We want a big six-axis arm in the catalogue for small machine shops and foundries that mill, trim and move large castings but can't pay for a gantry machine. We'd build about 300 a year. It carries 270 kg, with the load's centre 300 mm in front of the tool flange, and reaches 2,672 mm from the base axis to the wrist centre. Stretched out with that load, it must still push 300 N into a cut. Top speeds from base to flange are 105, 90, 85, 120, 120 and 200 degrees a second. The base axis has to cover the whole circle with no dead spot. I want it back on a point within 0.1 mm, and 5,000 hours from the gear units, mostly at cutting feeds below half a metre a second.

Tools bolt to ISO 9409-1-160: eleven M12 threads and a 12 mm dowel on a 160 mm circle, a 100 mm recess and a 200 mm spigot. The arm stands on four M20 floor anchors and runs from our separate 400 V drive cabinet. Expect coolant, chips and halls from 0 to 45 °C. Keep it under 1,600 kg, so a customer's two-tonne crane can place it. Crashes happen: the wrist must come off on site without stripping the rest of the arm.

Aim for a works cost of about $35,000 without the cabinet. We're machine builders with our own foundry and gear cutting, but our lathes take nothing near a metre long, and we have no gear-lapping machine.

**Design reasoning**

**What the stretched arm asks**

The load decides most of this. 270 kg is 2,650 N. I put the flange 235 mm beyond the wrist centre, so the load hangs 535 mm beyond it.

The reach comes from three lengths: the shoulder 320 mm ahead of the base axis, an upper arm of 1,085 mm, and a forearm of 1,275 mm whose roll axis lies 250 mm above the elbow. With the shoulder 76° forward that makes 320 + 1,085 sin 76° + √(1,275² + 250²) = 2,672 mm.

In that pose the load's lever from the shoulder is 1,053 + 1,299 + 535 = 2,887 mm, or 7.6 kN·m. I estimate 6.0 kN·m for the links themselves, so J2 holds 13.6 kN·m. J3 holds about 6.3.

For J2 I take a 63 N·m motor and a 300:1 cycloidal reducer. At 80% efficiency they give 63 × 300 × 0.8 = 15.1 kN·m, and I rate the joint at 15.0. The 300 N cut takes 0.87 of the 1.4 left over. Without the 320 mm offset the links would have to be that much longer. The payload alone would then add 0.85 kN·m, and the cut would no longer fit.

A balancer would relieve J2. To cancel the links' 6 kN·m on a 0.3 m crank it needs a 20 kN cylinder, two more pivots and regular checks. The motor holds the arm without it, so the cost aim rules it out.

J3 has a 36 N·m motor and 245:1, which gives 7.0 kN·m. That leaves (7.0 − 6.3) / 1.83 m, nearly 0.4 kN at the tool. I count on 350 N, as the masses are estimates.

Every 100 kg at the elbow costs J2 1.0 kN·m, more than the cut leaves over. The forearm is therefore cast in aluminium A356. The base, turret, upper arm and both iron parts of the wrist are ductile iron, which is stiffer and cheap to cast here. At 300 a year, sand moulds suit all the large pieces; metal dies would not pay back. Hollow sections keep the weight down: the upper arm has 18 mm walls and the forearm 12 mm.

The upper arm sits on one side of the turret. A fork would need a second cheek, a second bearing and two bores in line. The reducers already contain a preloaded bearing pair that is meant to carry the joint alone. The weaker of J2's two bolt circles is the case's, 24 M12 on 388 mm. At the 22.5 kN·m peak each screw sees 22,500 / 0.194 / 24 = 4.8 kN sideways; clamped with at least 45 kN, as class 12.9 allows, it holds 6.7 at a friction of 0.15.

**Three drives through one forearm**

Motors at the wrist would be simplest. But three at 14 kg, 1.3 m from the elbow, take 0.54 kN·m from J3. It has 0.7 to spare and the cut needs 0.55. They go behind the elbow instead and drive three nested shafts: tubes of 55 × 6, 35 × 3.5 and 25 × 1.5 mm.

The longest tube is 1,061 mm, beyond our lathes. The two outer ones are bought as ground tube, sawn and key-seated, and only their lead-ins are ground. The inner one is precision tube with turned ends welded in. Over its 930 mm span it whirls at about 4,700 rpm and runs to 3,500, so it needs no steady.

Aluminium grows more than steel: over 1.1 m and 25 K the difference is 11 × 10⁻⁶ × 1,100 × 25 = 0.3 mm. The rear bearing of the outer tube and the tail bearing each get 0.8 mm of room, and the front end alone locates the outer tube.

Two splined stubs lead into the wrist. They plug into sockets on the forearm's shafts, so the wrist pulls off once its 20 M10 flange screws, its cable and its read head are free. Three mitre pairs turn the drives round the corners. With no lapping machine, we finish-mill the flanks, harden the gears and lap each pair by hand with paste. Each pair then stays together.

J4 and J5 are each rated at 1.8 kN·m. The load asks 2,650 × 0.535 = 1.42, the cut 0.16 and the hand's own weight about 0.1. J6, at 1.0 kN·m, would let the load's centre lie 0.38 m off its axis, but J5 would then need up to 1.84, so the load chart must allow less.

The total ratios are 169, 300, 245, 155, 150 and 105. At the asked speeds the motors turn at 2,960, 4,500, 3,470, 3,090, 3,000 and 3,500 rpm. J2 is then exactly at its motor's limit.

**Past a full turn**

A fixed stop block takes its own width out of the circle. I use a loose steel dog in a curved track on the base. The turret pushes it from one end to the other, which gives ±185°. At each end lies a soft steel tube that should fold at about 125 kN over 67 mm. That is 8.4 kJ, against an estimated 7.1 from the loaded arm at full speed. But 346 mm² of S235 is only sure to bear 81 kN, or 5.5 kJ, and a motor still driving adds up to 3.0 to the 7.1. The tube needs a thicker wall or stronger steel, and a crush test. The tubes are renewed after a crash, for which the turret has to be lifted off.

The harness could loop round the outside of the base, but chips and coolant would reach it there. It rises through a hollow J1 reducer instead, in a fixed tube with a 78 mm bore. The J1 motor stands off the axis and drives through a 21:96 gear pair. Over 0.67 m of free length, 186° of twist is 278° a metre, and the cable is rated for 360. From the turret the harness climbs the outer face of the upper arm and arches over the elbow.

**Finding the point again**

Motor encoders don't see gear play or wind-up, so J1 to J4 and J6 are also read at their outputs. J5 is read at its motor only. Its two outside meshes have 0.14 mm of backlash each, so (0.14/45 + 0.14/33.75) / 150 × 535 = 0.03 mm at the load, plus the play in its spline and the reducer's own lost motion.

The J4 and J6 scales sit behind shaft seals, and the output encoders of J1 to J3 are IP67. The cup round the J1 reducer has a 10 mm drain, so coolant can't stand over its seal.

**Putting it together**

The base is anchored first, with its stop, cable tube and J1 reducer. Turret, upper arm and forearm follow, each through its own reducer. The outer drive tube goes in at the nose with the J4 reducer. The wrist's stubs and their mitres are built on the bench into a cartridge, and a shim under its flange sets the mesh. Once the wrist is on, the two inner shafts go in from the rear, then the gear case and wrist motors, the hand and the harness. The harness guard and the connector panel go on last. Gear rooms have plugs to fill and to vent. The brackets and the harness guard are laser-cut plate and sheet, which needs no tooling.

**Against the brief**

- Payload 270 kg at 300 mm: not yet sure. J2 holds 13.6 of 15.0 kN·m, J3 6.3 of 7.0, J4 and J5 about 1.7 of 1.8 with the cut. The masses and efficiency behind this are estimates, to be measured before release. The tilting moment on all six reducers is still to be checked with their maker.
- Reach: met, 2,672 mm.
- 300 N cut: not shown yet. I estimate about 350 N, with J3 the limit: the cut takes it to 6.85 of 7.0 kN·m. If its motor gives less at 45 °C, it needs a larger one.
- Speeds: met on paper. J2 has no margin and J3 only 1%, and lifting the stretched load at top speed draws about 27 kW for a moment. The torque curve of J2's motor must show 57 N·m at 4,500 rpm for that.
- Whole circle: met, ±185°.
- Gear life: J2 meets it, with 6,000 h at 15 kN·m and a mean 16°/s, about 0.8 m/s at the tool. Always stretched, loaded and at top speed, it would last only 1,500 h. The other units and the mitres are to be tested.
- 0.1 mm: to be tested. J5 is the doubtful axis. One arc minute of lost motion, usual for such reducers, is 0.16 mm at the load, so J5 needs an output encoder.
- Under 1,600 kg: met by estimate, 1,370 kg.
- Tool flange and 400 V supply: met, the flange drawn to ISO 9409-1-160-11-M12.
- Four M20 anchors: they fit. With the arm over a corner, J2's peak alone pulls about 22,500 / 0.7 = 32 kN on one of them, to be checked against the customer's floor.
- Coolant, chips and 0 to 45 °C: the shafts have room to grow; sealing and the motors' torque at 45 °C are to be tested.
- Wrist off on site: met.
- $35,000: not costed; every piece is still to be priced. No balancer, sand castings and laser-cut sheet serve it.

Two more weak spots. The base's rim under the dog's track is much thicker than the wall that feeds it, so it needs a chill or a riser, and the first casting gets sectioned there. And when the elbow folds right in, the forearm stops on the upper arm with no pad between. One must be added there.

design.py (build123d, millimetres) builds the pieces and their assembly, and ends with product, the parts list, where each made piece names the folder of its shop programs. Its other words: bodies: what moves as one, the first standing still; joins: how the copies of a body hold; joints: a tree, each at 0 in the pose drawn; stops: copies that meet at the end of a range; couples: gears, screws, belts and cables; followers: pushed along until they touch; order: each copy with the way it comes from, and how far; show: about six seconds of the product at work; stands: false if it is held, hung or bolted down; mounted: what a wall, door or bench holds; pushed: stays until it is moved on; yearly: how many are made in a year; spec: the ratings, loads, sizes and flows of such a product; drives: what moves each axis; tools: tool points with their payload; harnesses: wires and cables with their ends, holds and runs, cut to length. Part 1 of 5:

FILE: design.py
"""Six-axis machining and handling arm: 270 kg payload, 2672 mm reach."""

import math
from collections import namedtuple
from functools import cache

from build123d import *


# Axes
SHOULDER_X, SHOULDER_Z = -320, 660
UPPER_ARM, ELBOW_RISE, FOREARM, HAND = 1085, 250, 1275, 235
BASE_YAW, ARM_LEAN, FOREARM_RISE = 24.5, 34, 16

# Frames: the turret's is the product's; the upper arm runs along its z, forearm and wrist along their -x
BASE = Rot(0, 0, BASE_YAW)
ARM = Pos(SHOULDER_X, 0, SHOULDER_Z) * Rot(0, ARM_LEAN, 0)
FORE = ARM * Pos(0, 0, UPPER_ARM) * Rot(0, FOREARM_RISE - ARM_LEAN, 0)
WRIST = FORE * Pos(-FOREARM, 0, ELBOW_RISE)
PX, NX, PY, NY, PZ, NZ = (1, 0, 0), (-1, 0, 0), (0, 1, 0), (0, -1, 0), (0, 0, 1), (0, 0, -1)

# Screws, keys and fits
PITCH = {3: 0.5, 4: 0.7, 5: 0.8, 6: 1, 8: 1.25, 10: 1.5, 12: 1.75, 16: 2, 20: 2.5}
CLEAR = {3: 3.4, 4: 4.5, 5: 5.5, 6: 6.6, 8: 9, 10: 11, 12: 13.5, 16: 17.5}
HEAD = {3: (5.5, 2.5), 4: (7, 3), 5: (8.5, 4), 6: (10, 5), 8: (13, 6), 10: (16, 8), 12: (18, 10), 16: (24, 14)}  # ISO 4762: head, socket
Key = namedtuple("Key", "width height sunk proud")  # DIN 6885: depth in the shaft, depth in the hub
KEY_5, KEY_LOW, KEY, KEY_8, KEY_10 = Key(5, 5, 3, 2.3), Key(6, 4, 2.5, 1.6), Key(6, 6, 3.5, 2.8), Key(8, 7, 4, 3.3), Key(10, 8, 5, 3.3)
LEAD_IN, EDGE, TIGHT, SNUG, SLIP = 1, 0.5, 0.03, 0.02, 0.04
BEARING_FIT = 0.01  # an inner ring's bore is so much under size (ISO 492), and so is the seat of an outer ring that turns (ISO 286 N6)
K5, FLOAT = 0.004, 0.8  # a ground seat under an inner ring that turns is so much over size; the room behind a bearing that doesn't locate its shaft
SHRINK, EASY = 0.09, 0.2  # a ring that goes on warm; a piece that is centred before its screws are tightened
LIP_GRIP, CASE_GRIP = 0.6, 0.25  # on the diameter: a seal's lip under its shaft, its case over its bore (ISO 6194)
SLOT_PLAY = 2  # the slot for the second of two dowels is so much longer than it is wide
TOOLING_D, TOOLING_SINK = 8, (18, 6)

Holes = namedtuple("Holes", "at way d depth kind sink pitch", defaults=("plain", None, None))  # kind: plain, blind, countersunk, tap or ream; sink: (diameter, depth)
Seat = namedtuple("Seat", "plane steps")  # a stepped bore under the plane: (diameter, depth) from the mouth inward
Sheet = namedtuple("Sheet", "t path flats holes", defaults=((),))  # path: corners of the underside; flats: outlines; holes: (flat, along, across, diameter)
Sector = namedtuple("Sector", "inner outer angle across corner")  # even about +x; its ends lie across from the radii at that angle
END = None  # in a flat's outline: where its next bend begins


def facing(origin, way, x=None):
    """The plane at origin that looks along way."""
    way = Vector(way)
    return Plane(origin, x or (PY if abs(way.X) > 0.999 else Vector(PX) - way * way.X), way)


def level(z, x=0, y=0):
    return facing((x, y, z), PZ)


def side(y, x=0, z=0):
    """Drawn in x and z; it looks to the near side."""
    return facing((x, y, z), NY)


def station(x, y=0, z=0):
    """Drawn in y and z; it looks to the rear."""
    return facing((x, y, z), PX)


def flipped(plane):
    return Plane(plane.origin, plane.x_dir, -plane.z_dir)


def polar(radius, angle):
    return radius * math.cos(math.radians(angle)), radius * math.sin(math.radians(angle))


def evenly(count, first=0):
    return tuple(first + 360 * k / count for k in range(count))


def grouped(groups, first, each, step):
    return tuple(middle + step * (k - (each - 1) / 2) for middle in evenly(groups, first) for k in range(each))


def ring(pcd, angles):
    return [polar(pcd / 2, a) for a in angles]


def both(half):
    """An outline from its half on the +y side."""
    return [*half, *((x, -y) for x, y in reversed(half))]


def box(x0, x1, y0, y1):
    return [(x0, y0), (x1, y0), (x1, y1), (x0, y1)]


def holes(plane, points, *sizes, **more):
    return Holes([plane.from_local_coords(p) for p in points], plane.z_dir, *sizes, **more)


def some(h, which):
    return h._replace(at=[p for k, p in enumerate(h.at) if k in which])


def sinks(h, far_end=0, d=TOOLING_SINK[0]):
    """Room below a milled face for the heads of the screws that hold the casting, at these holes' mouths or at their far ends"""
    return Holes([p - h.way * far_end for p in h.at], -h.way if far_end else h.way, d, TOOLING_SINK[1], "blind")


def grease_port(plane, depth, points=((0, 0),)):
    """Each gear room has two or more: one is filled while another vents"""
    return holes(plane, points, 10, depth, "tap", pitch=1)


def zero_mark(at, way):
    """The marks on two neighbouring links line up at their axis's zero, and so tell the motor's turn when it is mastered"""
    return holes(facing(at, way), [(0, 0)], 3, 2, "blind")


def radial(angle, *points):
    """Points given along and across the radius at that angle."""
    return [tuple(Vector(p).rotate(Axis.Z, angle))[:2] for p in points]


def fan(angle, across=0):
    """The outline between the radius at that angle, moved sideways by across, and its mirror image."""
    return both(radial(angle, (200, across), (500, across)))


def shifted(points, by):
    return [(x + by[0], y + by[1]) for x, y in points]


def stop_face(centre, angle, radius, sense):
    """Carries a stop pad whose top lies on the radius at that angle; it looks round the joint, anticlockwise from the near side for sense 1."""
    out, round_it = (Vector(polar(1, a)).rotate(Axis.X, 90) for a in (angle, angle + 90 * sense))
    return facing(Vector(centre) + out * radius - round_it * STOP_PAD[2], round_it, out)


def earth_hole(plane):
    """For a bonding wire's own screw"""
    return holes(plane, [(0, 0)], 6, 14, "tap")


# Cycloidal reducers, along z from the output face; grip says how the case is bolted
Reducer = namedtuple("Reducer", "lip_d lip_t out_pcd out_angles out_m flange_d flange_from flange_to case_pcd case_angles case_m grip pilot_d length bore pin_at ratio")
DECK_BOLTS = tuple(a for a in evenly(30) if not (84 < a < 136 or 170 < a < 230 or 336 < a))
RED1 = Reducer(360, 30, 232, grouped(3, 60, 4, 13), 16, 486, 82, 130, 456, DECK_BOLTS, 12, "tapped", 426, 150, 120, (-155, 0), 37)
RED2 = Reducer(352, 32, 320, evenly(36, 5), 16, 412, 33, 53, 388, evenly(24), 12, "plain", 364, 140, 52, (90, 0), 300)
RED3 = Reducer(288, 32, 228, evenly(18), 16, 372, 71, 93, 324, evenly(18), 12, "plain", 300, 130, 52, (75, 0), 245)
RED4 = Reducer(188, 20, 166, grouped(4, 25, 5, 13), 10, 228, 21, 41, 209, evenly(16, 11.25), 8, "sunk", 192, 80, 64, polar(70, 70), 121)
RED5 = Reducer(188, 20, 166, grouped(2, 90, 5, 14) + grouped(1, 180, 7, 14), 10, 236, 21, 67, 214, tuple(range(-150, 151, 25)), 10, "tapped", 192, 76, 58, (80, 0), 151)
RED6 = Reducer(164, 18, 125, grouped(3, 90, 6, 15), 8, 204, 31, 47, 186, evenly(12, 15), 8, "sunk", 168, 62, 30, polar(62.5, 30), 70)
PIN_D, PIN_PROUD = 8, 8  # the carriers' clocking pin
# The ball bearings that carry each reducer's input in its carrier: bore, outside and width, and where they begin. The inputs of J2 and J3 sit on their motors
INPUT_BEARINGS = {RED1: [((105, 130, 13), 121)], RED4: [((50, 72, 12), 2), ((50, 72, 12), 24)], RED5: [((50, 65, 7), 61)], RED6: [((25, 37, 7), 3), ((25, 37, 7), 48)]}
GREASE_WAYS = ring(120, evenly(3))  # through the covers of the J5 and J6 reducers

# Where the output face of each reducer lies: in the link that holds its carrier, and in the link that holds its case
CARRIER1 = CASE1 = level(150)
CARRIER2, CASE2 = facing((0, -175, 0), PY), facing((SHOULDER_X, -175, SHOULDER_Z), PY)
CARRIER3, CASE3 = facing((0, -275, UPPER_ARM), PY), facing((0, -275, 0), PY)
CARRIER4, CASE4 = station(246), station(246 - FOREARM, 0, ELBOW_RISE)
CARRIER5 = CASE5 = facing((0, 47, 0), PY)
TOOL_T = 18
CARRIER6 = CASE6 = station(TOOL_T - HAND)

# Servo motors, the shaft along +z from the flange's face
Motor = namedtuple("Motor", "square flange length spigot pcd m shaft_d shaft_l cap_d cap_l end_m key rotor_d socket_d")
LARGE = Motor(174, 20, 315, 114.3, 200, 12, 35, 79, 126, 40, 8, KEY_10, 104, 40)
MEDIUM = LARGE._replace(length=268, rotor_d=87)
SMALL = Motor(130, 14, 190, 110, 145, 8, 24, 58, 96, 30, 6, KEY_8, 65, 23)
SPIGOT_H, COLLAR_H = 7, 8
CORNERS = evenly(4, 45)


def motor_holes(motor, mount, depth):
    return holes(flipped(mount), ring(motor.pcd, CORNERS), motor.m, depth, "tap")


def out_holes(red, carrier, grip):
    """The carrier's bolts, through a wall of that thickness."""
    return holes(carrier.offset(-grip), ring(red.out_pcd, red.out_angles), CLEAR[red.out_m], grip + 1)._replace(way=-carrier.z_dir)


def pin_hole(red, carrier):
    return holes(carrier, [red.pin_at], PIN_D, PIN_PROUD + 1, "ream")


def case_threads(red, case, depth):
    return holes(case.offset(red.flange_to), ring(red.case_pcd, red.case_angles), red.case_m, depth, "tap")._replace(way=-case.z_dir)


# Gears
Spur = namedtuple("Spur", "module teeth start end")
Mitre = namedtuple("Mitre", "module teeth front back hub_d hub_end")
BACKLASH, PRESSURE = 0.07, 20  # each gear gives half of its mesh's backlash
SWING_PINION, CENTRE_GEAR = Spur(3, 21, 48, 79), Spur(3, 96, 0, 24)
ROLL_WHEEL, TILT_WHEEL, TWIST_WHEEL = Spur(2.5, 46, 18, 34), Spur(2.5, 36, 36, 52), Spur(2.5, 36, 68, 84)  # from the forearm's rear face
GEAR_CASE_DEPTH = 102
ROLL_PINION, TILT_PINION, TWIST_PINION = (Spur(2.5, 36, GEAR_CASE_DEPTH - w.end, GEAR_CASE_DEPTH - w.start) for w in (ROLL_WHEEL, TILT_WHEEL, TWIST_WHEEL))
HAND_PINION, IDLER, HAND_WHEEL = Spur(2.5, 20, 131, 146), Spur(2.5, 39, 131, 146), Spur(2.5, 30, 131, 146)  # forward from the J5 axis
SMALL_SEAT, LARGE_SEAT, SHIM_T = 36, 72, 1  # from a mitre's apex to its bearing; shims are picked to set the mesh
# The mitres run at up to 11 m/s. Their flanks are finish-milled to cusps of 0.005; after hardening and grinding, each pair is lapped to an even bearing, and stays a pair.
# The shop has no lapping machine, so that is bench work with paste
SMALL_MITRE, LARGE_MITRE, MITRE_SHOULDER = Mitre(2.5, 19, 17.5, 26.5, 32, SMALL_SEAT - SHIM_T), Mitre(2.5, 27, 26, 37, 55, LARGE_SEAT), 48  # from the apex
MITRE_DISH, SNAP_RING = 2, (43.2, 1.5, 2.3)  # a small mitre nests in its large one's face, and passes the other's on its way in; SB 42: groove, thickness, width
ROLL_TUBE, TILT_TUBE, TWIST_TUBE, TWIST_D, JOURNAL_D = (55, 6), (35, 3.5), (25, 1.5), 20, 16  # diameter, wall
# A small mitre slides on its keyed journal, which ends short of its face, so that the end screw clamps it and it comes off by hand for shimming
MITRE_JOURNAL, JOURNAL_END = JOURNAL_D - SNUG, SMALL_MITRE.front + 0.5
BEARINGS = {6004: (20, 42, 12), 6007: (35, 62, 14), 6704: (20, 27, 4), 6814: (70, 90, 10), 6820: (100, 125, 13), 6911: (55, 80, 13)}
B6004, B6007, B6704, B6814, B6820, B6911 = BEARINGS.values()
TUBE_SEAL, SHAFT_SEAL, NOSE_SEAL, FLANGE_SEAL = (90, 110, 12), (70, 85, 8), (220, 250, 15), (180, 210, 15)  # DIN 3760
SEAL_CONE = (2, 5)  # ISO 6194 lead-in: fall, length
# The wrist's two stub shafts plug into sockets on the forearm's shafts, so that the wrist comes off at its flange bolts
TILT_SPLINE, TWIST_SPLINE, RUN_OUT = Spur(1, 32, 450, 470), Spur(0.8, 22, 490, 510), 12  # from the J5 axis
# The J6 shaft is a thin tube with welded ends, straightened after welding. It needs no steady: over its 930 mm it whirls at 4700 rpm, and runs to 3500

# Travel of J1 each way, of J2 back and forward from upright, and of the angle between upper arm and forearm; the stops lie beyond it
SWING, LEAN_BACK, LEAN_FORWARD, ELBOW_TRAVEL, OVERRUN = 185, 60, 76, (17, 247), 1
STOP_PAD, WRIST_PAD = (50, 32, 6), (36, 24, 2)


def centres(a, b):
    return a.module * (a.teeth + b.teeth) / 2


# Base
FOOT_T, FOOT_FRONT, FOOT_SIDE, BASE_REAR, HOUSING_H = 35, -328, 298, 520, 205
FOOT = both([(FOOT_FRONT + 14, 165), (FOOT_FRONT, 180), (FOOT_FRONT, 268), (FOOT_FRONT + 30, FOOT_SIDE), (-215, FOOT_SIDE), (-200, 288), (-85, 288), (-70, 306), (110, 306), (125, 298), (440, 298), (440, 100)])
BASE_BULGE = [(303, FOOT_T), (298, 60), (296, 100), (290, 146), (275, 185), (248, 216)]
FOOT_BLEND = [(297, 62), (303, 44), (317, FOOT_T - 1)]
BASE_ROOM = [(0, 0), (280, 0), (278, 100), (270, 146), (256, 176), (242, 176), (238, 146), (226, 136), (196, 136), (180, 128), (150, 128), (136, 118), (0, 118)]
HOUSING = both([(130, 218), (330, 218), (432, 302), (BASE_REAR - 4, 302)])
HOUSING_WALL, BASE_FLOOR = 17, 14
FRONT_PAD = [(0, FOOT_FRONT + 4, 146), (FOOT_T + 2, FOOT_FRONT + 6, 144), (60, FOOT_FRONT + 14, 92)]  # z, front, half width
FRONT_STEP, FRONT_STEP_H = box(-306, -220, -76, 76), 82
EYES, EYE_PAD = both([(484, 272)]), 4
SIDE_LUG, SIDE_LUG_H = box(-142, -20, 200, 284), 172
PANEL = station(BASE_REAR, 0, 108)
PANEL_W, PANEL_H, PANEL_RIM, PANEL_T = 520, 180, 24, 3
GASKET_T, GASKET_GAP = 2, 1.6  # as cut and as squeezed
PANEL_SCREWS = [(y, z) for y in range(-248, 249, 124) for z in (-78, 78)]
BASE_CUP = Seat(level(BASE_BULGE[-1][1]), [(438, 58)])
BASE_SEAT = Seat(CARRIER1.offset(8), [(RED1.lip_d, 8), (140, 24), (90, 42)])
TUBE_FLOOR, TUBE_FLANGE, TUBE_BORE, TUBE_TOP = 134, 8, 78, 430
ANCHORS = [(x, y) for x in (-255, 255) for y in (-222 if x < 0 else -255, 222 if x < 0 else 255)]
ANCHOR_H = 70  # above the floor; the foot's six other holes take the bolts of the site's floor plate
# J1 turns more than once round, so its stop is a dog that the turret's striker pushes, face on face, along a curved track from one buffer to the other
# A buffer is a soft steel tube, renewed after a crash. It folds at 125 kN over 67 mm: 8.4 kJ in 14 degrees; the stretched, loaded arm brings 7.1 kJ at full speed
BUFFER_D, BUFFER_WALL, BUFFER_L, BUFFER_R, BUFFER_ANGLE, LEDGE_L, LEDGE_H = 35, 3.5, 100, 270, 33.5, 24, 5
TRACK_FLOOR, CRADLE_TOP, CRADLE_SIDE, KEEPER_T, DOG_H, DOG_PLAY, STRIKER_HALF = 218, 265, 212, 12, 86, 0.4, 3
TRACK, KEEPER, DOG_NOSE = Sector(228, 300, BUFFER_ANGLE, BUFFER_L / 2, 11), Sector(246, 332, 38.5, 0, 6), Sector(256, 280, 4.5, 0, 2)
TRACK_LEVELS = [(TRACK_FLOOR + LEDGE_H, TRACK), (TRACK_FLOOR, TRACK._replace(across=TRACK.across - LEDGE_L))]
DOG_THROW = SWING + OVERRUN - 180 + STRIKER_HALF + DOG_NOSE.angle
DOG_BODY, DOG_BODY_H = Sector(250, TRACK.outer - DOG_PLAY, BUFFER_ANGLE - DOG_THROW, -BUFFER_L / 2, 2), CRADLE_TOP - TRACK_FLOOR - DOG_PLAY
KEEPER_SLOT, KEEPER_SCREWS = DOG_NOSE._replace(angle=33), ring(628, grouped(1, 0, 8, 10))
BUFFERS = [facing((*polar(BUFFER_R, way * BUFFER_ANGLE), TRACK_FLOOR + LEDGE_H + BUFFER_D / 2), (*polar(1, way * (BUFFER_ANGLE + 90)), 0), PZ) for way in (-1, 1)]
BUFFER_HOLE = holes(station(BUFFER_D / 2, 0, (BUFFER_L - LEDGE_L) / 2), [(0, 0)], CLEAR[6], BUFFER_D + 1)
# Old grease leaves the J1 reducer at the bottom: through the cable tube's flange, and along a rib to a plug in the base's far side
SUMP_AT, SUMP_D, DRAIN_PLUG = (-10, 57), 10, (24, 12)
GREASE_OUTLET, OUTLET_RIB, OUTLET_RIB_Z = facing((SUMP_AT[0], 296, 118), PY), box(SUMP_AT[0] - 18, SUMP_AT[0] + 18, 48, 285), 100
EARTH_BLOCK = box(390, 425, -172, -144)
Clamp = namedtuple("Clamp", "bore rise")
TRUNK_CLAMP, ARM_CLAMP = Clamp(50, 33), Clamp(42, 31)
CLAMP_PITCH, CLAMP_W, CLAMP_FOOT, CLAMP_PLATE_T = 82, 40, 6, 6
BASE_CLAMP = facing((150, 0, BASE_FLOOR), PZ, PY)
CLAMP_SCREWS = [(-CLAMP_PITCH / 2, 0), (CLAMP_PITCH / 2, 0)]
BASE_HOLES = dict(
    carrier=holes(CARRIER1, ring(RED1.out_pcd, RED1.out_angles), 16, 37, "tap"),
    pin=pin_hole(RED1, CARRIER1),
    tube=holes(level(TUBE_FLOOR), ring(118, CORNERS), 6, 19, "tap"),
    anchors=holes(level(FOOT_T), [*ANCHORS, *both([(-297, 200), (-218, 266), (315, 255)])], 24, FOOT_T + 1),
    jacks=holes(level(FOOT_T), both([(-272, 270), (-303, 256), (205, 270)]), 12, FOOT_T + 4, "tap"),
    access=holes(facing((150, 0, 150), PZ, PY), CLAMP_SCREWS, 16, 34),
    clamp=holes(BASE_CLAMP, CLAMP_SCREWS, 6, BASE_FLOOR + 3, "tap"),
    front=holes(facing((FRONT_PAD[0][1], 0, 16), NX), [(-14, 0), (14, 0)], 10, 14, "tap"),
    earth=holes(facing((0, -273, 190), (0, -0.8, 0.6)), [(0, 0)], 12, 10, "tap"),
    bond=earth_hole(station(EARTH_BLOCK[1][0], -158, 56)),
    drain=holes(facing((0, 306, 7), PY), [(0, 0)], 10, 28),  # for what drips down the cable tube
    cup_drain=holes(BASE_CUP.plane.offset(-BASE_CUP.steps[0][1]), ring(406, [110]), 10, 26),  # coolant leaves the cup below the J1 reducer's seal
    keeper=holes(level(CRADLE_TOP), KEEPER_SCREWS, 12, 22, "tap"),
    buffers=holes(level(TRACK_FLOOR + LEDGE_H), [tuple(plane.from_local_coords(BUFFER_HOLE.at[0]))[:2] for plane in BUFFERS], 6, 13, "tap"),
    grease_way=holes(GREASE_OUTLET, [(0, 0)], DRAIN_PLUG[0] - 1.5, GREASE_OUTLET.origin.Y - SUMP_AT[1] - 3, "blind"),
    grease_outlet=holes(GREASE_OUTLET, [(0, 0)], DRAIN_PLUG[0], 18, "tap", pitch=1.5),
    sump=holes(level(TUBE_FLOOR), [SUMP_AT], SUMP_D, TUBE_FLOOR - GREASE_OUTLET.origin.Z, "blind"),
    zero=zero_mark((KEEPER.outer + EDGE, 0, CRADLE_TOP - 8), PX),
    lug=holes(level(SIDE_LUG_H), [(-124, 270), (-100, 270)], 10, 16, "tap"),
    fork_near=holes(side(-302), [(478, 60), (478, 150)], 16, 24, "tap"),
    fork_far=holes(facing((0, 302, 0), PY), [(478, -60), (478, -150)], 16, 24, "tap"),
    eyes=holes(level(HOUSING_H + EYE_PAD), EYES, 16, 28, "tap"),  # with the turret's lug, for a three-legged sling
    panel=holes(PANEL, PANEL_SCREWS, 6, 12, "tap"),
)
BASE_HELD = some(BASE_HOLES["jacks"], (0, 2, 3, 5))
BASE_HOLES["sinks"] = sinks(BASE_HELD, FOOT_T)

# Turret
DISC_Z, DECK_Z, MOTOR_PAD_Z = 280, 392, 403
DISC = [(0, DISC_Z), (300, DISC_Z), (299, 338), (290, 354), (270, 384), (260, DECK_Z), (0, DECK_Z)]
DISC_GROOVE = [(246, DISC_Z), (284, DISC_Z), (282, 334), (262, 364), (248, 364)]
DECK, DECK_UNDER = [(-123, -330), (-25, -330), (-15, -284), (100, -274), (173, -240), (173, -330), (266, -330), (266, -215), (300, -150), (300, 75), (200, 75), (-123, -200)], 355
SMALL_PAD, SMALL_PAD_Z = box(2, 75, -288, -255), (380, 412)
CHEEK_R, CHEEK_Y = 218, -122
PEDESTAL, PEDESTAL_T = [(-532, 640), (-524, 468), (-500, 452), (-285, 335), (-106, 335), (-106, 660)], 92
PEDESTAL_POCKETS = [[(-494, 530), (-488, 478), (-400, 426), (-400, 465), (-450, 492)], [(-375, 412), (-355, 402), (-262, 402), (-262, 455), (-320, 447), (-375, 455)], [(-238, 402), (-128, 402), (-128, 555), (-180, 498), (-238, 464)]]
STOP_LUG, STOP_Y = [(-598, 480), (-557, 521), (-544, 502), (-440, 430), (-300, 430), (-262, 338), (-584, 467)], (-192, -142)
STOP_FACE = facing((-577, -167, 501), Vector(-1, 0, 1).normalized())
STOP_BEVEL = [(-156, 523), (-130, 508), (-112, 498), (-60, 488), (-60, 523)]  # behind the pad, so that the arm meets the pad first
RIB, RIB_Y = [(-170, 800), (190, 778), (198, 742), (286, 575), (283, 543), (237, 453), (232, 380), (94, 380), (92, 500), (74, 565), (20, 600), (-170, 600)], (-58, -30)
RIB_BOSSES = [(211, 233, 540), (160, 180, 520)]
CHEEK_LUG, CHEEK_LUG_Y = [(-470, 800), (-484, 832), (-455, 857), (-420, 872), (-395, 845)], (-62, -28)
HOIST_LUG = [(-350, 860), (-338, 925), (-320, 936), (-300, 925), (-280, 860)]
STRIKER = radial(180, *fan(STRIKER_HALF))  # across the disc's groove, it meets the stop dog's nose
# A horn on the rib carries the rear stop of J2, and holds the harness high above the cable tube
REAR_LUG_ANGLE, REAR_STOP_R = 105, 320  # on the upper arm
REAR_STOP_ANGLE = REAR_LUG_ANGLE - LEAN_BACK - OVERRUN
HORN = [(-150, 790), *shifted(radial(REAR_STOP_ANGLE, (REAR_STOP_R - 35, -STOP_PAD[2]), (REAR_STOP_R + 35, -STOP_PAD[2])), (SHOULDER_X, SHOULDER_Z)), (56, 900), (130, 770)]
REAR_STOP_FACE = stop_face((SHOULDER_X, sum(CHEEK_LUG_Y) / 2, SHOULDER_Z), REAR_STOP_ANGLE, REAR_STOP_R, 1)
CAP_FACE2, CAP_FACE3, LUG_DROP = -275, -395, 8
BRACKET_PAD = box(-243, -180, 358, 410)
SWING_ANGLE = 110
SWING_MOUNT = facing((*polar(centres(SWING_PINION, CENTRE_GEAR), SWING_ANGLE), MOTOR_PAD_Z), NZ, (*polar(1, SWING_ANGLE - 90), 0))
SHOULDER_MOUNT = facing((SHOULDER_X, 4, SHOULDER_Z), NY)
CENTRE_GEAR_Z, CENTRE_PILOT = 323, 110
DECK_CLAMPS = [facing((0, CHEEK_LUG_Y[1], 870), PY), facing((225, 40, DECK_Z), PZ, (*polar(1, 25), 0)), facing((-62, -262, DECK_Z), PZ, (*polar(1, -45), 0))]
INTERFACE = side(RIB_Y[0], 118, 470)
TURRET_SEATS = dict(
    swing=Seat(facing((0, 0, DISC_Z), NZ), [(RED1.pilot_d, 77), (B6820[1], 77 + B6820[2] + FLOAT), (TUBE_SEAL[1], 117)]),  # the reducer's input bearing alone locates the centre gear
    swing_motor=Seat(flipped(SWING_MOUNT), [(MEDIUM.spigot, 9), (74, 47)]),
    shoulder=Seat(flipped(CASE2.offset(RED2.flange_to)), [(RED2.pilot_d, 92)]),
    shoulder_motor=Seat(flipped(SHOULDER_MOUNT), [(LARGE.spigot, 35)]),
)
# The output encoder of J1 stands on the deck, round the cable tube
SWING_ENCODER, SWING_CASE, SWING_HUB, SWING_SCREWS = level(DECK_Z + 4), (160, 20), (100, 4, 28, 86), ring(144, CORNERS)  # diameter, height; diameter, from, to, bore
TURRET_HOLES = dict(
    case=holes(level(DECK_Z), ring(RED1.case_pcd, RED1.case_angles), CLEAR[12], DECK_Z - DISC_Z + 1, sink=(20, 32)),
    swing_motor=motor_holes(MEDIUM, SWING_MOUNT, 23),
    encoder=holes(SWING_ENCODER, SWING_SCREWS, 5, 12, "tap"),
    hoist=holes(side(CHEEK_LUG_Y[0]), [(SHOULDER_X, 906)], 25, 35),  # for a shackle
    swing_zero=zero_mark((DISC[1][0], 0, DISC_Z + 8), PX),
    shoulder_zero=zero_mark((SHOULDER_X + CHEEK_R, CHEEK_Y + 10, SHOULDER_Z), PX),
    shoulder=case_threads(RED2, CASE2, 24),
    shoulder_motor=motor_holes(LARGE, SHOULDER_MOUNT, 38),
    pads=holes(side(DECK[0][1]), [(x + 26 * k, 374) for x in (-72, 219) for k in (-1, 0, 1)], 10, 18, "tap"),
    small_pad=holes(side(SMALL_PAD[0][1]), [(18, 397), (58, 397)], 10, 16, "tap"),
    rib=holes(side(RIB_Y[0] - 10), [(223, 484), (223, 524)], 8, 14, "tap"),
    bracket=holes(side(CAP_FACE2 + LUG_DROP), [(-226, 384), (-197, 384)], 8, 16, "tap"),
    interface=holes(INTERFACE, [(-10, 0), (20, 0)], 5, 12, "tap"),
    swing_grease=grease_port(level(DECK_Z), 38, [(60, -110), (110, 70)]),
    shoulder_grease=grease_port(facing((SHOULDER_X, 0, SHOULDER_Z), PY), 33, both([(0, 155)])),
    earth=earth_hole(facing((120, RIB_Y[1], 700), PY)),
    **{f"clamp{k}": holes(p, CLAMP_SCREWS, 6, 14, "tap") for k, p in enumerate(DECK_CLAMPS)},
)

# Upper arm. Outlines at two depths: y, shoulder radius, half widths along the beam, elbow radius
ARM_OUTLINES = [(-60, 228, [(186, 200), (174, 410), (180, 620), (184, 840)], 202), (-390, 195, [(140, 200), (117, 410), (116, 620), (134, 840)], 179)]
# z, outer face, its fall 150 off the middle, inner face
ARM_ROWS = [(-300, -258, 0, -126), (-200, -258, 0, -126), (-100, -258, 0, -126), (0, -262, 0, -125), (100, -282, 2, -116), (200, -298, 8, -92), (300, -300, 12, -73), (400, -300, 13, -75), (500, -300, 13, -93),
            (600, -300, 13, -112), (700, -300, 13, -130), (800, -303, 13, -147), (900, -319, 12, -168), (1000, -354, 6, -193), (1100, -376, 0, -203), (1200, -379, 0, -204), (1300, -379, 0, -204)]
ARM_WALL, ARM_WEB, ARM_EDGE, SPOT_FACE = 18, 25, 9, (26, 1)
ARM_RECESSES = [Seat(side(-310), [(378, 110)]), Seat(side(-390, 0, UPPER_ARM), [(328, 90)])]
ARM_RELIEFS = [Seat(facing((0, -60, 0), PY), [(462, 70), (418, 98)]), Seat(facing((0, -140, UPPER_ARM), PY), [(404, 68), (356, 118)])]
ARM_SEATS = [Seat(CARRIER2.offset(17), [(RED2.lip_d, 17)]), Seat(CARRIER3.offset(17), [(RED3.lip_d, 17)])]
ENCODER_SPIGOT, ENCODER_SCREWS, SEAL_LAND = (50, 8), ring(30, evenly(3)), (262, 286, 2)  # diameter, height; inside, outside, height
ENCODER_SEATS = [side(CAP_FACE2 + 30), side(CAP_FACE3 + 30, 0, UPPER_ARM)]
# Stop lugs on the inner face, for the rear ends of J2 and J3: their top, their outline and their depth
ELBOW_LUG_HALF = 6
ARM_LUGS = [(side(-32), radial(REAR_LUG_ANGLE, *box(REAR_STOP_R - 25, REAR_STOP_R + 25, 0, 40)), 52),
            (side(-140, 0, UPPER_ARM), [polar(r, way * ELBOW_LUG_HALF - 90) for r, way in ((204, -1), (240, -1), (240, 1), (204, 1))], 72)]
BOSS_Y, BOSS_D, BOSS_BLEND = -310, 30, 10  # so far down, a boss flares into the arm
GUARD_AT, GUARD_SCREWS = side(BOSS_Y, 0, 600), [(x, z) for x in (-56, 56) for z in (-107, 107)]
LOWER_PLATE_AT, LOWER_PLATE_SCREWS = facing((70, BOSS_Y, 222), NY, Vector(*polar(1, 13)).rotate(Axis.X, 90)), [(-48, 42), (42, 42)]
UPPER_PLATE_AT, UPPER_PLATE_SCREWS = facing((-42, -324, 850), NY, PZ), [(-18, -48), (-18, 48)]
CORE_HOLES, CORE_D = [side(-302, -14, 319), facing((0, -72, 400), PY), facing((0, -126, 720), PY)], 54
ARM_HOLES = dict(
    shoulder=out_holes(RED2, CARRIER2, ARM_WEB)._replace(sink=SPOT_FACE),
    elbow=out_holes(RED3, CARRIER3, ARM_WEB)._replace(sink=SPOT_FACE),
    shoulder_pin=pin_hole(RED2, CARRIER2),
    elbow_pin=pin_hole(RED3, CARRIER3),
    shoulder_encoder=holes(ENCODER_SEATS[0].offset(ENCODER_SPIGOT[1]), ENCODER_SCREWS, 4, 9, "tap"),
    elbow_encoder=holes(ENCODER_SEATS[1].offset(ENCODER_SPIGOT[1]), ENCODER_SCREWS, 4, 9, "tap"),
    shoulder_zero=zero_mark((220, -142, 0), PX),
    elbow_zero=zero_mark((191, -222, UPPER_ARM), PX),
    earth=earth_hole(facing(LOWER_PLATE_AT.from_local_coords((-2, 40, -6)), NY)),
    equipment=holes(side(BOSS_Y), [(-102, 212), (-102, 355), (-102, 807), (102, 807)], 10, 16, "tap"),
    elbow_equipment=holes(side(-332), [(-107, 922), (107, 922)], 10, 16, "tap"),
    guard=holes(GUARD_AT, GUARD_SCREWS, 8, 14, "tap"),
    lower_plate=holes(LOWER_PLATE_AT, LOWER_PLATE_SCREWS, 8, 14, "tap"),
    upper_plate=holes(UPPER_PLATE_AT, UPPER_PLATE_SCREWS, 8, 14, "tap"),
)
ARM_HELD = {"shoulder": range(0, 36, 4), "elbow": range(0, 18, 2)}
ARM_HOLES |= {f"{hub}_sinks": sinks(some(ARM_HOLES[hub], held), ARM_WEB, 22) for hub, held in ARM_HELD.items()}
ARM_BOSSES = ("equipment", "elbow_equipment", "guard", "lower_plate", "upper_plate", "earth")

# Forearm, in aluminium to spare J2 and J3, with threads of 1.5 diameters or more: x, radius of the tube round the J4 line, and the keel below it (y, z, radius)
NOSE_X, REAR_X = -1045, 95
ROLL_HEAD_X = NOSE_X + 23
FORE_ROWS = [(NOSE_X, 134, 0, 245, 131), (-950, 132, -1, 244, 128), (-855, 128, -4, 240, 122), (-760, 125, -10, 230, 112), (-665, 123, -20, 214, 97), (-570, 123, -32, 190, 83), (-475, 124, -45, 152, 72),
             (-380, 126, -57, 97, 64), (-285, 127, -65, 32, 56), (-190, 127, -71, -36, 51), (-95, 127, -77, -104, 45), (0, 127, -81, -125, 41), (REAR_X - 8, 127, -82, -100, 40)]
NOSE_PADS = [(radial(90, *both([(96, 90), (142, 58)])), 69), (radial(-90, *both([(126, 28), (141, 24)])), 40)]  # above and below the nose: outline, length
FORE_WALL, FORE_ROOM = 12, (-930, 70)
ELBOW_HUB_R, ELBOW_FACE, ELBOW_BACK = 192, -182, -112
HUB_PAD = box(-178, -114, -36, 36)  # the forearm stands on it while its nose is milled
# Folding in, the forearm stops with its flare on the upper arm's flank. The other stop stands on top of its hub: outline along and across the radius
ELBOW_STOP_ANGLE = 180 + ELBOW_TRAVEL[1] + OVERRUN + ELBOW_LUG_HALF
ELBOW_STOP, ELBOW_STOP_Y, ELBOW_STOP_R = [(180, STOP_PAD[2]), (228, STOP_PAD[2]), (226, 28), (172, 64)], (-177, -116), 211
ELBOW_STOP_FACE = stop_face((0, ELBOW_STOP_Y[0] + STOP_PAD[0] / 2, 0), ELBOW_STOP_ANGLE, ELBOW_STOP_R, -1).location * Rot(0, 0, 90)
FLARE = [(-106, [(-500, 240), (-250, 10), (-10, 110), (30, 285), (-170, 305)], 44), (-136, [(-325, 185), (-180, 78), (-56, 138), (-66, 285), (-190, 280)], 30),
         (ELBOW_FACE + 2, [(-244, 146), (-150, 105), (-85, 165), (-125, 268), (-200, 250)], 14)]  # y, outline, corner radius
FLARE_ROOM, FLARE_ROOM_Y = [(-258, 175), (-178, 108), (-104, 165), (-114, 260), (-192, 254)], (-143, -95)
ELBOW_MOUNT, MOTOR_BAY_R, MOTOR_PAD_D = facing((0, -78, 0), NY), 126, 218
GEAR_CASE_OUTLINE, REAR_FLANGE_T = both([(-100, 155), (42, 155), (172, 72)]), 25
REAR = station(REAR_X, 0, ELBOW_RISE)
WRIST_MOTORS = [(centres(w, p), a) for w, p, a in ((ROLL_WHEEL, ROLL_PINION, 0), (TILT_WHEEL, TILT_PINION, 110), (TWIST_WHEEL, TWIST_PINION, -110))]
WRIST_MOUNTS = [facing((REAR_X + GEAR_CASE_DEPTH, polar(*m)[0], ELBOW_RISE + polar(*m)[1]), NX, x) for m, x in zip(WRIST_MOTORS, (PY, PY, PY))]
GEAR_CASE_SCREWS, GEAR_CASE_PINS = [(-85, 0), *both([(56, 124), (124, 84)])], both([(90, 102)])
POSTS, POST_D = [(-960, 414), (-562, 414), (-203, 428)], 30
SADDLE_AT, SADDLE_BOSS = facing((0, 0, POSTS[0][1]), PZ, NY), side(-133, -750, 207)
ELBOW_BRACKET_ANGLE, ELBOW_LUG_ANGLE, SHOULDER_LUG_ANGLE = 122, 107, -76
ELBOW_BRACKET_AT = facing((0, ELBOW_FACE + 2, 0), NY, Vector(*polar(-1, ELBOW_BRACKET_ANGLE)).rotate(Axis.X, 90))
ELBOW_POST, ELBOW_POST_R = (30, 40), 250
ELBOW_BRACKET_SCREWS = [(-ELBOW_POST_R, -10), (-ELBOW_POST_R, 10)]
HARNESS_BRACKET_AT, HARNESS_BRACKET_SCREWS = facing((0, ELBOW_FACE + 2, 0), NY, NX), [(214, -152), (186, -178)]
MOTOR_CLAMP, CLIP_AT, OUTLET_AT = (facing(Vector(x, *polar(r, a)) + (0, 0, ELBOW_RISE), (0, *polar(1, a))) for x, r, a in ((-10, 131, 35), (-300, 136, 60), (-270, 172, 0)))
Bulkhead = namedtuple("Bulkhead", "thread pitch flats end_d")  # the mounting thread, its nut's flats, and the coupling at its ends
AIR_PORT, SUPPLY_PORT, SIGNAL_PORT = Bulkhead(22, 1, 27, 24), Bulkhead(16, 1.5, 19, 12), Bulkhead(25, 1.5, 30, 23)
BULKHEAD_THREAD_L, COUPLING_L, PANEL_NUT_T = 9, 14, 4
OUTLET_SCREWS, OUTLET_PORTS, OUTLET_RISE = [(-24, 0), (-56, 0)], {-54: AIR_PORT, -21: SUPPLY_PORT, 19: SIGNAL_PORT, 54: AIR_PORT}, 28
FORE_SEATS = dict(
    elbow=Seat(flipped(CASE3.offset(RED3.flange_to)), [(RED3.pilot_d, 42)]),
    elbow_motor=Seat(flipped(ELBOW_MOUNT), [(MEDIUM.spigot, 25)]),
    nose=Seat(facing((NOSE_X, 0, ELBOW_RISE), NX), [(NOSE_SEAL[1], NOSE_SEAL[2]), (242, 57), (RED4.pilot_d, 72)]),
    nose_seal=Seat(flipped(CASE4.offset(RED4.length + 3)), [(SHAFT_SEAL[1], SHAFT_SEAL[2])]),
    rear=Seat(REAR, [(B6814[1], B6814[2] + FLOAT), (SHAFT_SEAL[1], 26)]),  # the J4 reducer alone locates the steel roll tube, as the aluminium grows more when warm
)
FORE_HOLES = dict(
    elbow=case_threads(RED3, CASE3, 27),
    elbow_motor=motor_holes(MEDIUM, ELBOW_MOUNT, 23),
    nose=case_threads(RED4, CASE4, 21),
    gear_case=holes(REAR, GEAR_CASE_SCREWS, 10, 29, "tap"),
    pins=holes(REAR, GEAR_CASE_PINS, PIN_D, 10, "ream"),
    saddle=holes(level(POSTS[0][1]), [(x, y) for x, z in POSTS[:2] for y in (-40, 40)], 8, 16, "tap"),
    equipment=holes(level(POSTS[2][1]), both([(POSTS[2][0], 28)]), 12, 20, "tap"),
    saddle_side=holes(SADDLE_BOSS, [(0, 0)], 8, 16, "tap"),
    cap_bracket=holes(ELBOW_BRACKET_AT, ELBOW_BRACKET_SCREWS, 10, 28, "tap"),
    harness_bracket=holes(HARNESS_BRACKET_AT, HARNESS_BRACKET_SCREWS, 8, 16, "tap"),
    clip=holes(CLIP_AT, [(0, 0)], 8, 16, "tap"),
    outlet=holes(OUTLET_AT, OUTLET_SCREWS, 8, 16, "tap"),
    clamp=holes(MOTOR_CLAMP, CLAMP_SCREWS, 6, 12, "tap"),
    read_head=holes(level(ELBOW_RISE + 142, ROLL_HEAD_X), [(0, 0)], 8, 24, "tap", pitch=1),
    nose_grease=grease_port(facing((-955, 0, ELBOW_RISE - 136), NZ), 42),
    nose_vent=grease_port(facing((-955, 134, ELBOW_RISE), PY), 38),
    elbow_zero=zero_mark((ELBOW_HUB_R + 4, HUB_PAD[0][0] + 10, 0), PX),
    roll_zero=zero_mark((NOSE_X + 16, 0, ELBOW_RISE - 141), NZ),
    elbow_grease=grease_port(flipped(ELBOW_MOUNT), 65, [(100, 0), (-100, 0)]),
    earth=earth_hole(facing((REAR_X - REAR_FLANGE_T / 2, GEAR_CASE_OUTLINE[2][0], ELBOW_RISE - 24), PY)),
    elbow_tooling=holes(side(ELBOW_FACE), ring(354, (256, 286, 316, 346)), TOOLING_D, 90),
    rear_tooling=holes(REAR, [(-82, 139), (-86, 108), (108, -97), *both([(155, 51)])], TOOLING_D, REAR_FLANGE_T + 2),
)
FORE_HOLES |= {f"{name}_sinks": sinks(FORE_HOLES[name], d=22 if "elbow" in name else 20) for name in ("elbow_tooling", "rear_tooling")}

# Wrist housing
WRIST_COVER_Y, WRIST_COVER_T, WRIST_WALL = -136, 8, 10
WRIST_OUTLINE = both([(-133, 46), (-72, 75), (30, 75), (99, 46)])
WRIST_BARREL = both([(-71, 29), (-29, 71), (29, 71), (71, 29)])
WRIST_ROWS = [(26, WRIST_BARREL, 66), (-36, WRIST_BARREL, 66), (-122, WRIST_OUTLINE, 22), (WRIST_COVER_Y, WRIST_OUTLINE, 22)]  # y, outline, corner radius
NECK_ROWS = [(40, -124, 44, 62), (76, -120, 47, 56), (112, -100, 50, 52), (148, -76, 54, 49), (184, -62, 59, 48), (220, -72, 72, 70)]  # x, near side, far side, half height
WRIST_COVER_SCREWS = both([(-121, 40), (-21, 64), (87, 40)])

ROLL_FLANGE, TILT_FLANGE = [(0, 215), (116, 215), (121, 220), (121, 226), (105, 226), (105, 258 - EDGE), (105 - EDGE, 258), (0, 258)], [(0, 21), (102, 21), (110, 29), (110, 58), (0, 58)]
# A side cutter faces the backs of both flanges for the bolts' heads, in to this radius
ROLL_BACK, TILT_BACK, BACK_R, BACK_CUTTER, TILT_BACK_ARC = CARRIER4.offset(-28), CARRIER5.offset(-23), 74, (125, 6), (62, 298)
WRIST_PADS, NECK_BOSS = [facing((160, -2, 47.5 * way), (0, 0, way)) for way in (1, -1)], facing((74, -85, -57), (0.2, -0.3, -1))
# The neck cartridge is built on the bench with both stubs and their mitres, which pass its bore. A shim under its flange sets the large mitres' mesh
CARTRIDGE_D, CARTRIDGE_FLANGE, CARTRIDGE_SEAT_X, CARTRIDGE_SHIM_T = 72, 104, 230, 0.5
CARTRIDGE_SCREWS, CARTRIDGE_END, RETAINER_T = ring(89, CORNERS), 238, 2
GUIDE_AT, GUIDE_SCREWS = facing(ROLL_BACK.origin, NX, NY), [(100.5, 8), (94.5, 35.5)]
NECK_PAD_AT, NECK_PAD = side(-66, 176, 16), box(-8, 8, -18, 18)
NECK_PORT = facing((175, *polar(67, 204)), (0, *polar(1, 204)))
TILT_MARK_Z = 27
WRIST_SEATS = dict(
    roll=Seat(CARRIER4.offset(12), [(RED4.lip_d, 12), (CARTRIDGE_FLANGE + 2, 28), (CARTRIDGE_D, 58)]),
    tilt=Seat(CARRIER5.offset(11), [(RED5.lip_d, 11)]),
)
WRIST_HOLES = dict(
    roll=out_holes(RED4, CARRIER4, CARRIER4.origin.X - ROLL_BACK.origin.X),
    tilt=out_holes(RED5, CARRIER5, CARRIER5.origin.Y - TILT_BACK.origin.Y),
    roll_pin=pin_hole(RED4, CARRIER4),
    tilt_pin=pin_hole(RED5, CARRIER5),
    cartridge=holes(station(CARTRIDGE_SEAT_X), CARTRIDGE_SCREWS, 5, 10, "tap"),
    cover=holes(side(WRIST_COVER_Y), WRIST_COVER_SCREWS, 8, 13, "tap"),
    neck=holes(NECK_PAD_AT, [(0, -11), (0, 11)], 5, 10, "tap"),
    guide=holes(GUIDE_AT, GUIDE_SCREWS, 5, 8, "tap"),
    gauge=holes(facing(ROLL_BACK.origin, NX, NZ), both([(110, 16)]), 4, ROLL_FLANGE[3][1] - ROLL_BACK.origin.X + 2, "tap"),  # for the mastering gauge
    grease=grease_port(NECK_PORT, 33),
    drain=grease_port(facing((-38, -104, -75), NZ), 14),
    roll_zero=zero_mark((ROLL_FLANGE[3][1] - 3, 0, -ROLL_FLANGE[3][0]), NZ),
    tilt_zero=zero_mark((WRIST_OUTLINE[0][0], WRIST_COVER_Y + 7, TILT_MARK_Z), NX),
)
WRIST_HELD = some(WRIST_HOLES["roll"], (0, 2, 5, 7, 15, 16))
WRIST_HOLES["sinks"] = sinks(WRIST_HELD, WRIST_HELD.depth - 1)

# Tilting housing and output housing; their outlines are drawn in y and z
SIDE_SHAFT_Y = centres(HAND_PINION, IDLER) + centres(IDLER, HAND_WHEEL)
HAND_JOINT_X, HAND_STEP_X, TWIST_HEAD_X, HAND_FRONT_X = -149, -172, -192, -213
HAND_OUTLINE = both([(-116, 62), (-62, 116), (62, 116), (150, 80), (200, 34)])
HAND_BACK_X, HAND_BACK = -121, both([(-80, 45), (-50, 79), (62, 79), (148, 72), (198, 32)])
HAND_OCTAGON = both([(-116, 48), (-50, 114), (50, 114), (116, 48)])  # its top and bottom clear the J4 flange and its bolts while J5 lies on a stop
TILT_DISC = [(0, 114), (116, 114), (118, 116), (118, 130), (116, 132), (97, 132), (93, 138), (0, 138)]
TILT_LAND_X = -100  # nearer the plate no cutter reaches, so there the disc stands back from the reducer
HAND_SCREWS = both([(-103, 55), (-55, 103), (55, 103), (104, 84), (160, 54)])
HAND_PINS = [(-82, 82), (-82, -82)]
HAND_FACE = facing((HAND_JOINT_X, 0, 0), NX)
SLEEVE_D, SLEEVE_FLANGE, GEAR_FLOOR, DUCT_D = 58, 66, 20, 78
TILT_SEATS = dict(
    tilt=Seat(flipped(CASE5.offset(RED5.flange_to)), [(RED5.pilot_d, 11)]),
    wheel=Seat(HAND_FACE, [(88, GEAR_FLOOR)]),
    idler=Seat(facing((HAND_JOINT_X, centres(IDLER, HAND_WHEEL), 0), NX), [(110, GEAR_FLOOR)]),
    pinion=Seat(facing((HAND_JOINT_X, SIDE_SHAFT_Y, 0), NX), [(SLEEVE_FLANGE + 1, GEAR_FLOOR + 4), (SLEEVE_D, 54)]),
)
# A countersunk screw from behind draws the idler's stud into its pilot, and clamps the bearing's inner ring on the floor
STUD_SEAT, STUD_SCREW, STUD_SINK = Seat(TILT_SEATS["idler"].plane.offset(-GEAR_FLOOR), [(B6004[0], 3)]), station(HAND_BACK_X, centres(IDLER, HAND_WHEEL)), 18
TILT_HOLES = dict(
    case=holes(facing((0, TILT_DISC[4][1], 0), PY), ring(RED5.case_pcd, RED5.case_angles), CLEAR[10], 19),
    hand=holes(HAND_FACE, HAND_SCREWS, 8, 18, "tap"),
    pins=holes(HAND_FACE, HAND_PINS, 12, 20, "ream"),
    stud=holes(STUD_SCREW, [(0, 0)], CLEAR[8], 6, "countersunk", sink=(STUD_SINK, (STUD_SINK - CLEAR[8]) / 2)),
    grease=grease_port(facing((0, 200, 0), PY), 13),
    vent=grease_port(facing((0, TILT_DISC[-1][1], 0), PY), 16, GREASE_WAYS[:1]),
    twist_vent=grease_port(station(HAND_BACK_X, -20, -26), 11),
    sleeve=holes(facing((-108, SIDE_SHAFT_Y + DUCT_D / 2, 0), PY), [(0, 0)], 6, 12, "tap"),
)
HAND_SEAT = Seat(facing((HAND_FRONT_X, 0, 0), NX), [FLANGE_SEAL[1:], (RED6.flange_d + 1, CASE6.origin.X + RED6.flange_to - HAND_FRONT_X), (RED6.pilot_d, 65)])
HAND_DOWELS = holes(flipped(HAND_FACE), HAND_PINS, 12, 11, "ream")
HAND_HOLES = dict(
    case=case_threads(RED6, CASE6, 15),
    screws=holes(HAND_SEAT.plane, HAND_SCREWS, CLEAR[8], 65),
    pins=some(HAND_DOWELS, [0]),
    read_head=holes(side(-116, TWIST_HEAD_X), [(0, 0)], 8, 16, "tap", pitch=1),
    grease=grease_port(facing((HAND_STEP_X, SIDE_SHAFT_Y + 20, 0), NX), HAND_JOINT_X - HAND_STEP_X + 2),
    tilt_zero=zero_mark((HAND_JOINT_X - 6, HAND_OUTLINE[0][0], TILT_MARK_Z), NY),
    twist_zero=zero_mark((HAND_FRONT_X + 5, 0, HAND_OCTAGON[1][1]), PZ),
)

# Tool flange: ISO 9409-1-160-11-M12, with its 200 h8 spigot and 100 H7 recess
TOOL_D, TOOL_SPIGOT, TOOL_RECESS, TOOL_PCD, END_CAP = 210, (200, 8), 100, 160, (90, 8)
TOOL_FACE, TOOL_BACK = facing((0, 0, -TOOL_T), NZ), 3
SCALE_SCREWS = ring(172, CORNERS)  # they hold the J6 scale ring to the flange's back
TOOL_HOLES = dict(
    bolts=out_holes(RED6, Plane.XY, TOOL_T)._replace(sink=(14, 9)),
    pin=pin_hole(RED6, Plane.XY),
    tool=holes(TOOL_FACE, ring(TOOL_PCD, evenly(12, 90)[1:]), 12, TOOL_T + 8, "tap"),
    dowel=holes(TOOL_FACE, ring(TOOL_PCD, [90]), 12, 12, "ream"),
    scale=holes(TOOL_FACE, SCALE_SCREWS, CLEAR[4], TOOL_T + TOOL_BACK + 1, sink=(8, 7)),
    zero=zero_mark((0, TOOL_D / 2, -3), PY),
)

# Encoder caps, along z from the outer face
CAP_R, CAP_RIM_R, CAP_WALL, CAP_GAP = 122, 138, 6, 4
Cap = namedtuple("Cap", "cone_r cone_depth depth lead_angle")
CAPS = {"shoulder": Cap(150, 55, 69, -25), "elbow": Cap(141, 83, 89, 25)}
CAP_LUG, CAP_LUG_R, CAP_LUG_SCREWS = box(110, 157, -32, 32), 127, [(143, -18), (143, 18)]
CAP_LUG_END = CAP_LUG[1][0] - EDGE  # milled flat where the gate was
CAP_SCREWS = ring(68, evenly(4, 45))
SHOULDER_CAP = facing((SHOULDER_X, CAP_FACE2, SHOULDER_Z), PY, Vector(*polar(1, SHOULDER_LUG_ANGLE)).rotate(Axis.X, 90))
ELBOW_CAP = facing((0, CAP_FACE3, 0), PY, Vector(*polar(1, ELBOW_LUG_ANGLE)).rotate(Axis.X, 90))
# The joint's encoder stands on a pad inside the cap, and centres the cap by a pilot
CAP_PAD, CAP_PILOT, JOINT_CASE, JOINT_HUB = (84, 8), (44, 3), (110, 20), (58, 5)  # diameter and height; the hub's floor
CAP_HOLES = dict(
    encoder=holes(facing((0, 0, 0), NZ), CAP_SCREWS, CLEAR[5], CAP_PAD[1] + 1),
    lug=holes(facing((0, 0, LUG_DROP), NZ), CAP_LUG_SCREWS, 8, 20, "tap"),
)


def lead_hole(cap, depth=19):
    """Where the encoder's lead leaves the cone"""
    slope = (cap.cone_r - CAP_R) / cap.cone_depth
    return facing((*polar(CAP_R + slope * depth, cap.lead_angle), depth), Vector(*polar(1, cap.lead_angle), -slope).normalized())


def lug_screws(angle):
    """A cap lug's screws, seen from outside with the lug at that angle."""
    return radial(angle, *CAP_LUG_SCREWS)


# Folded sheet
GUARD = Sheet(2, [(-72, 0), (-40, 0), (-27, 58), (27, 58), (40, 0), (72, 0)],
              [both([(13, 84), (0, 92), (0, 124), (END, 124)]), *[box(0, END, -124, 124)] * 3, both([(0, 124), (END, 124), (END, 92), (15, 84)])], [(0 if x < 0 else 4, (x, z, 0), CLEAR[8]) for x, z in GUARD_SCREWS])
RAIL_SCREW = (71, -680)
SADDLE = Sheet(2.5, [(-60, 0), (85, 0), (133, -92), (133, -224)],
               [[(0, -978), (118, -978), (132, -941), (END, -941), (END, -526), (0, -526)],
                [(0, -941), (END, -871), (END, -700), (8, -526), (0, -526)],
                [(0, -871), (92, -863), (END, -762), (END, -732), (16, -726), (4, -700), (0, -700)]],
               [*((0, (-p.Y, p.X, 0), CLEAR[8]) for p in FORE_HOLES["saddle"].at), (0, (*RAIL_SCREW, 0), CLEAR[5]), (2, (133, SADDLE_BOSS.origin.X, SADDLE_BOSS.origin.Z - POSTS[0][1]), CLEAR[8])])
CABLE_RAIL = Sheet(2.5, [(22, 0), (84, 0), (84, 18)], [box(0, END, -700, -527)] * 2, [(0, (40, POSTS[1][0], 0), CLEAR[8]), (0, (*RAIL_SCREW, 0), CLEAR[5])])
ELBOW_SPAN = ELBOW_FACE + 2 - CAP_FACE3 - LUG_DROP
ELBOW_BRACKET = [(-268, -22), (-228, -22), (-176, 1), (-135, -2), (-116, 64), (-159, 77), (-228, 26), (-268, 22)]
FORE_CLAMP = facing((CLAMP_PLATE_T - 207, -292, 286), PX, (0, *polar(1, 114)))
HARNESS_BRACKET = Sheet(CLAMP_PLATE_T, [(162, 0), (207, 0), (207, 156)],
                        [[(0, -270), (24, -300), (24, -338), (END, -338), (END, -232), (30, -232), (30, -224), (44, -218), (84, -140), (56, -124), (0, -170)], box(0, END, -338, -232)],
                        [*((0, (*p, 0), CLEAR[8]) for p in HARNESS_BRACKET_SCREWS), *((1, (207, y, z), 6) for y in range(-310, -255, 13) for z in (52, 70))])
OUTLET_PLATE = Sheet(2.5, [(-70, 0), (0, 0), (0, 48)], [[(0, -16), (50, -74), (END, -74), (END, 74), (50, 74), (0, 16)], box(0, END, -74, 74)],
                     [*((0, (*p, 0), CLEAR[8]) for p in OUTLET_SCREWS), *((1, (0, y, OUTLET_RISE), port.thread + 0.5) for y, port in OUTLET_PORTS.items())])
UPPER_SLOPE = 34
UPPER_PLATE = Sheet(CLAMP_PLATE_T, [(-34, 0), (0, 0), polar(156, UPPER_SLOPE)], [box(0, END, -64, 64)] * 2, [(0, (*p, 0), CLEAR[8]) for p in UPPER_PLATE_SCREWS])
UPPER_CLAMP = Plane(Pos(polar(124, UPPER_SLOPE)[0], 0, polar(124, UPPER_SLOPE)[1]) * Rot(0, -UPPER_SLOPE, 0) * Pos(0, 0, UPPER_PLATE.t) * Rot(0, 0, 78))
LOWER_PLATE = [(-66, -66), (66, -66), (66, 66), (26, 66), (26, 0), (-30, 0), (-30, 66), (-66, 66)]
LOWER_CLAMP = level(CLAMP_PLATE_T, -8, -42)
SHOULDER_BRACKET = [(-10, -130), (10, -130), (36, -125), (65, -113), (86, -128), (96, -204), (138, -250), (138, -300), (78, -296), (60, -222), (32, -198), (28, -162), (-2, -154)]
GUIDE_T, GUIDE_CENTRE, GUIDE_R, GUIDE_W, GUIDE_SWEEP = 10, (24, -8), 188, 28, (-4, 94)
GUIDE_TAB = shifted(radial(74, *both([(GUIDE_R, 40), (GUIDE_R + GUIDE_W / 2 + 5, 22)])), GUIDE_CENTRE)
GUIDE_HOLES = holes(level(GUIDE_T), GUIDE_SCREWS, CLEAR[5], GUIDE_T + 1)
HAND_BRACKET_AT, HAND_BRACKET_SCREWS = side(-116, -160, 0), [(-3, -13), (-3, 13)]
HAND_BRACKET = Sheet(3, [(-11, 0), (12, 0), (12, 39), (44, 39)], [box(0, END, -21, 21), [(0, -21), (10, -21), (END, -16), (END, 16), (10, 21), (0, 21)], box(0, END, -16, 16)], [(0, (*p, 0), CLEAR[5]) for p in HAND_BRACKET_SCREWS])
HAND_HOLES["bracket"] = holes(HAND_BRACKET_AT, HAND_BRACKET_SCREWS, 5, 10, "tap")

# Connector panel and junction board, in the panel's y and z
Socket = namedtuple("Socket", "at cut screws m flange hood")  # EN 175301-801 bulkhead housings, sizes 48 B and 10 B; hood: length, height
POWER_INLET, SIGNAL_INLET = SOCKETS = Socket((-146, 0), (120, 82), box(-74, 74, -35, 35), 6, (165, 90), (132, 41)), Socket((-8, -36), (60, 35), box(-41.5, 41.5, -16, 16), 4, (93, 43.4), (73, 29))
BATTERY_AT, BATTERY_SIZE, BATTERY_SCREWS = (155, 0), (140, 76, 40), [(-60, 0), (60, 0)]
AIR_AT, EARTH_AT, EARTH_WASHER_T, EARTH_LUG_T = [(-36, 24), (4, 24)], [(-60, 55), (34, 52)], 0.7, 0.8  # one stud for the protective earth, one for the screens
EARTH_NUT = (6, 10, 5.2)
BOARD_AT, BOARD_SIZE, BOARD_SCREWS, STANDOFF_H = (140, 0), (170, 110, 1.6), [(x, y) for x in (-79, 0, 79) for y in (-49, 49)], 20


# Features that many pieces share


def outline(plane, points, radius=0):
    with BuildSketch(plane) as sketch:
        area = sum(a[0] * b[1] - a[1] * b[0] for a, b in zip(points, [*points[1:], points[0]]))
        Polygon(*(points if area > 0 else points[::-1]), align=None)
        if radius:
            fillet(sketch.vertices(), radius)
    return sketch.sketch


def sector(plane, size, grow=0):
    """A part of a ring, larger all round by grow."""
    with BuildSketch(plane) as sketch:
        Circle(size.outer + grow)
        Circle(size.inner - grow, mode=Mode.SUBTRACT)
        add(outline(Plane.XY, fan(size.angle, size.across + grow)), mode=Mode.INTERSECT)
        if size.corner + grow > 0:
            fillet(sketch.vertices(), size.corner + grow)
    return sketch.sketch


def inset(points, wall):
    """The outline with each side moved in by wall."""
    area = sum(a[0] * b[1] - a[1] * b[0] for a, b in zip(points, [*points[1:], points[0]]))
    corners, moved = [Vector(p) for p in points], []
    for k, p in enumerate(corners):
        a, b = ((q - r).normalized().rotate(Axis.Z, math.copysign(90, area)) for q, r in ((p, corners[k - 1]), (corners[(k + 1) % len(corners)], p)))
        moved.append(tuple(p + (a + b) * wall / (1 + a.dot(b)))[:2])
    return moved


def prism(plane, points, height, radius=0, draft=0, mode=Mode.ADD):
    """An outline raised from its plane; with draft it narrows on the way."""
    if draft:
        return loft([outline(plane, points, radius), outline(plane.offset(height), inset(points, abs(height) * math.tan(math.radians(draft))), radius)], ruled=True, mode=mode)
    return extrude(outline(plane, points, radius), height, dir=plane.z_dir, mode=mode)


def turned(profile, plane=Plane.XY, mode=Mode.ADD):
    """A profile of (radius, height) revolved about the plane's normal."""
    return revolve(outline(Plane(plane.origin, plane.x_dir, -plane.y_dir), profile), Axis(plane.origin, plane.z_dir), mode=mode)


def revolved(profile):
    with BuildPart() as part:
        turned(profile)
    return part.solid()


def tube(d, start, end, bore=0, plane=Plane.XY, mode=Mode.ADD):
    return turned(box(bore / 2, d / 2, start, end), plane, mode)


def boss(plane, d, height, draft=12):
    """A cone that stands up to the plane."""
    turned([(0, 0), (d / 2 - 2, 0), (d / 2, -2), (d / 2 + height * math.tan(math.radians(draft)), -height), (0, -height)], plane)
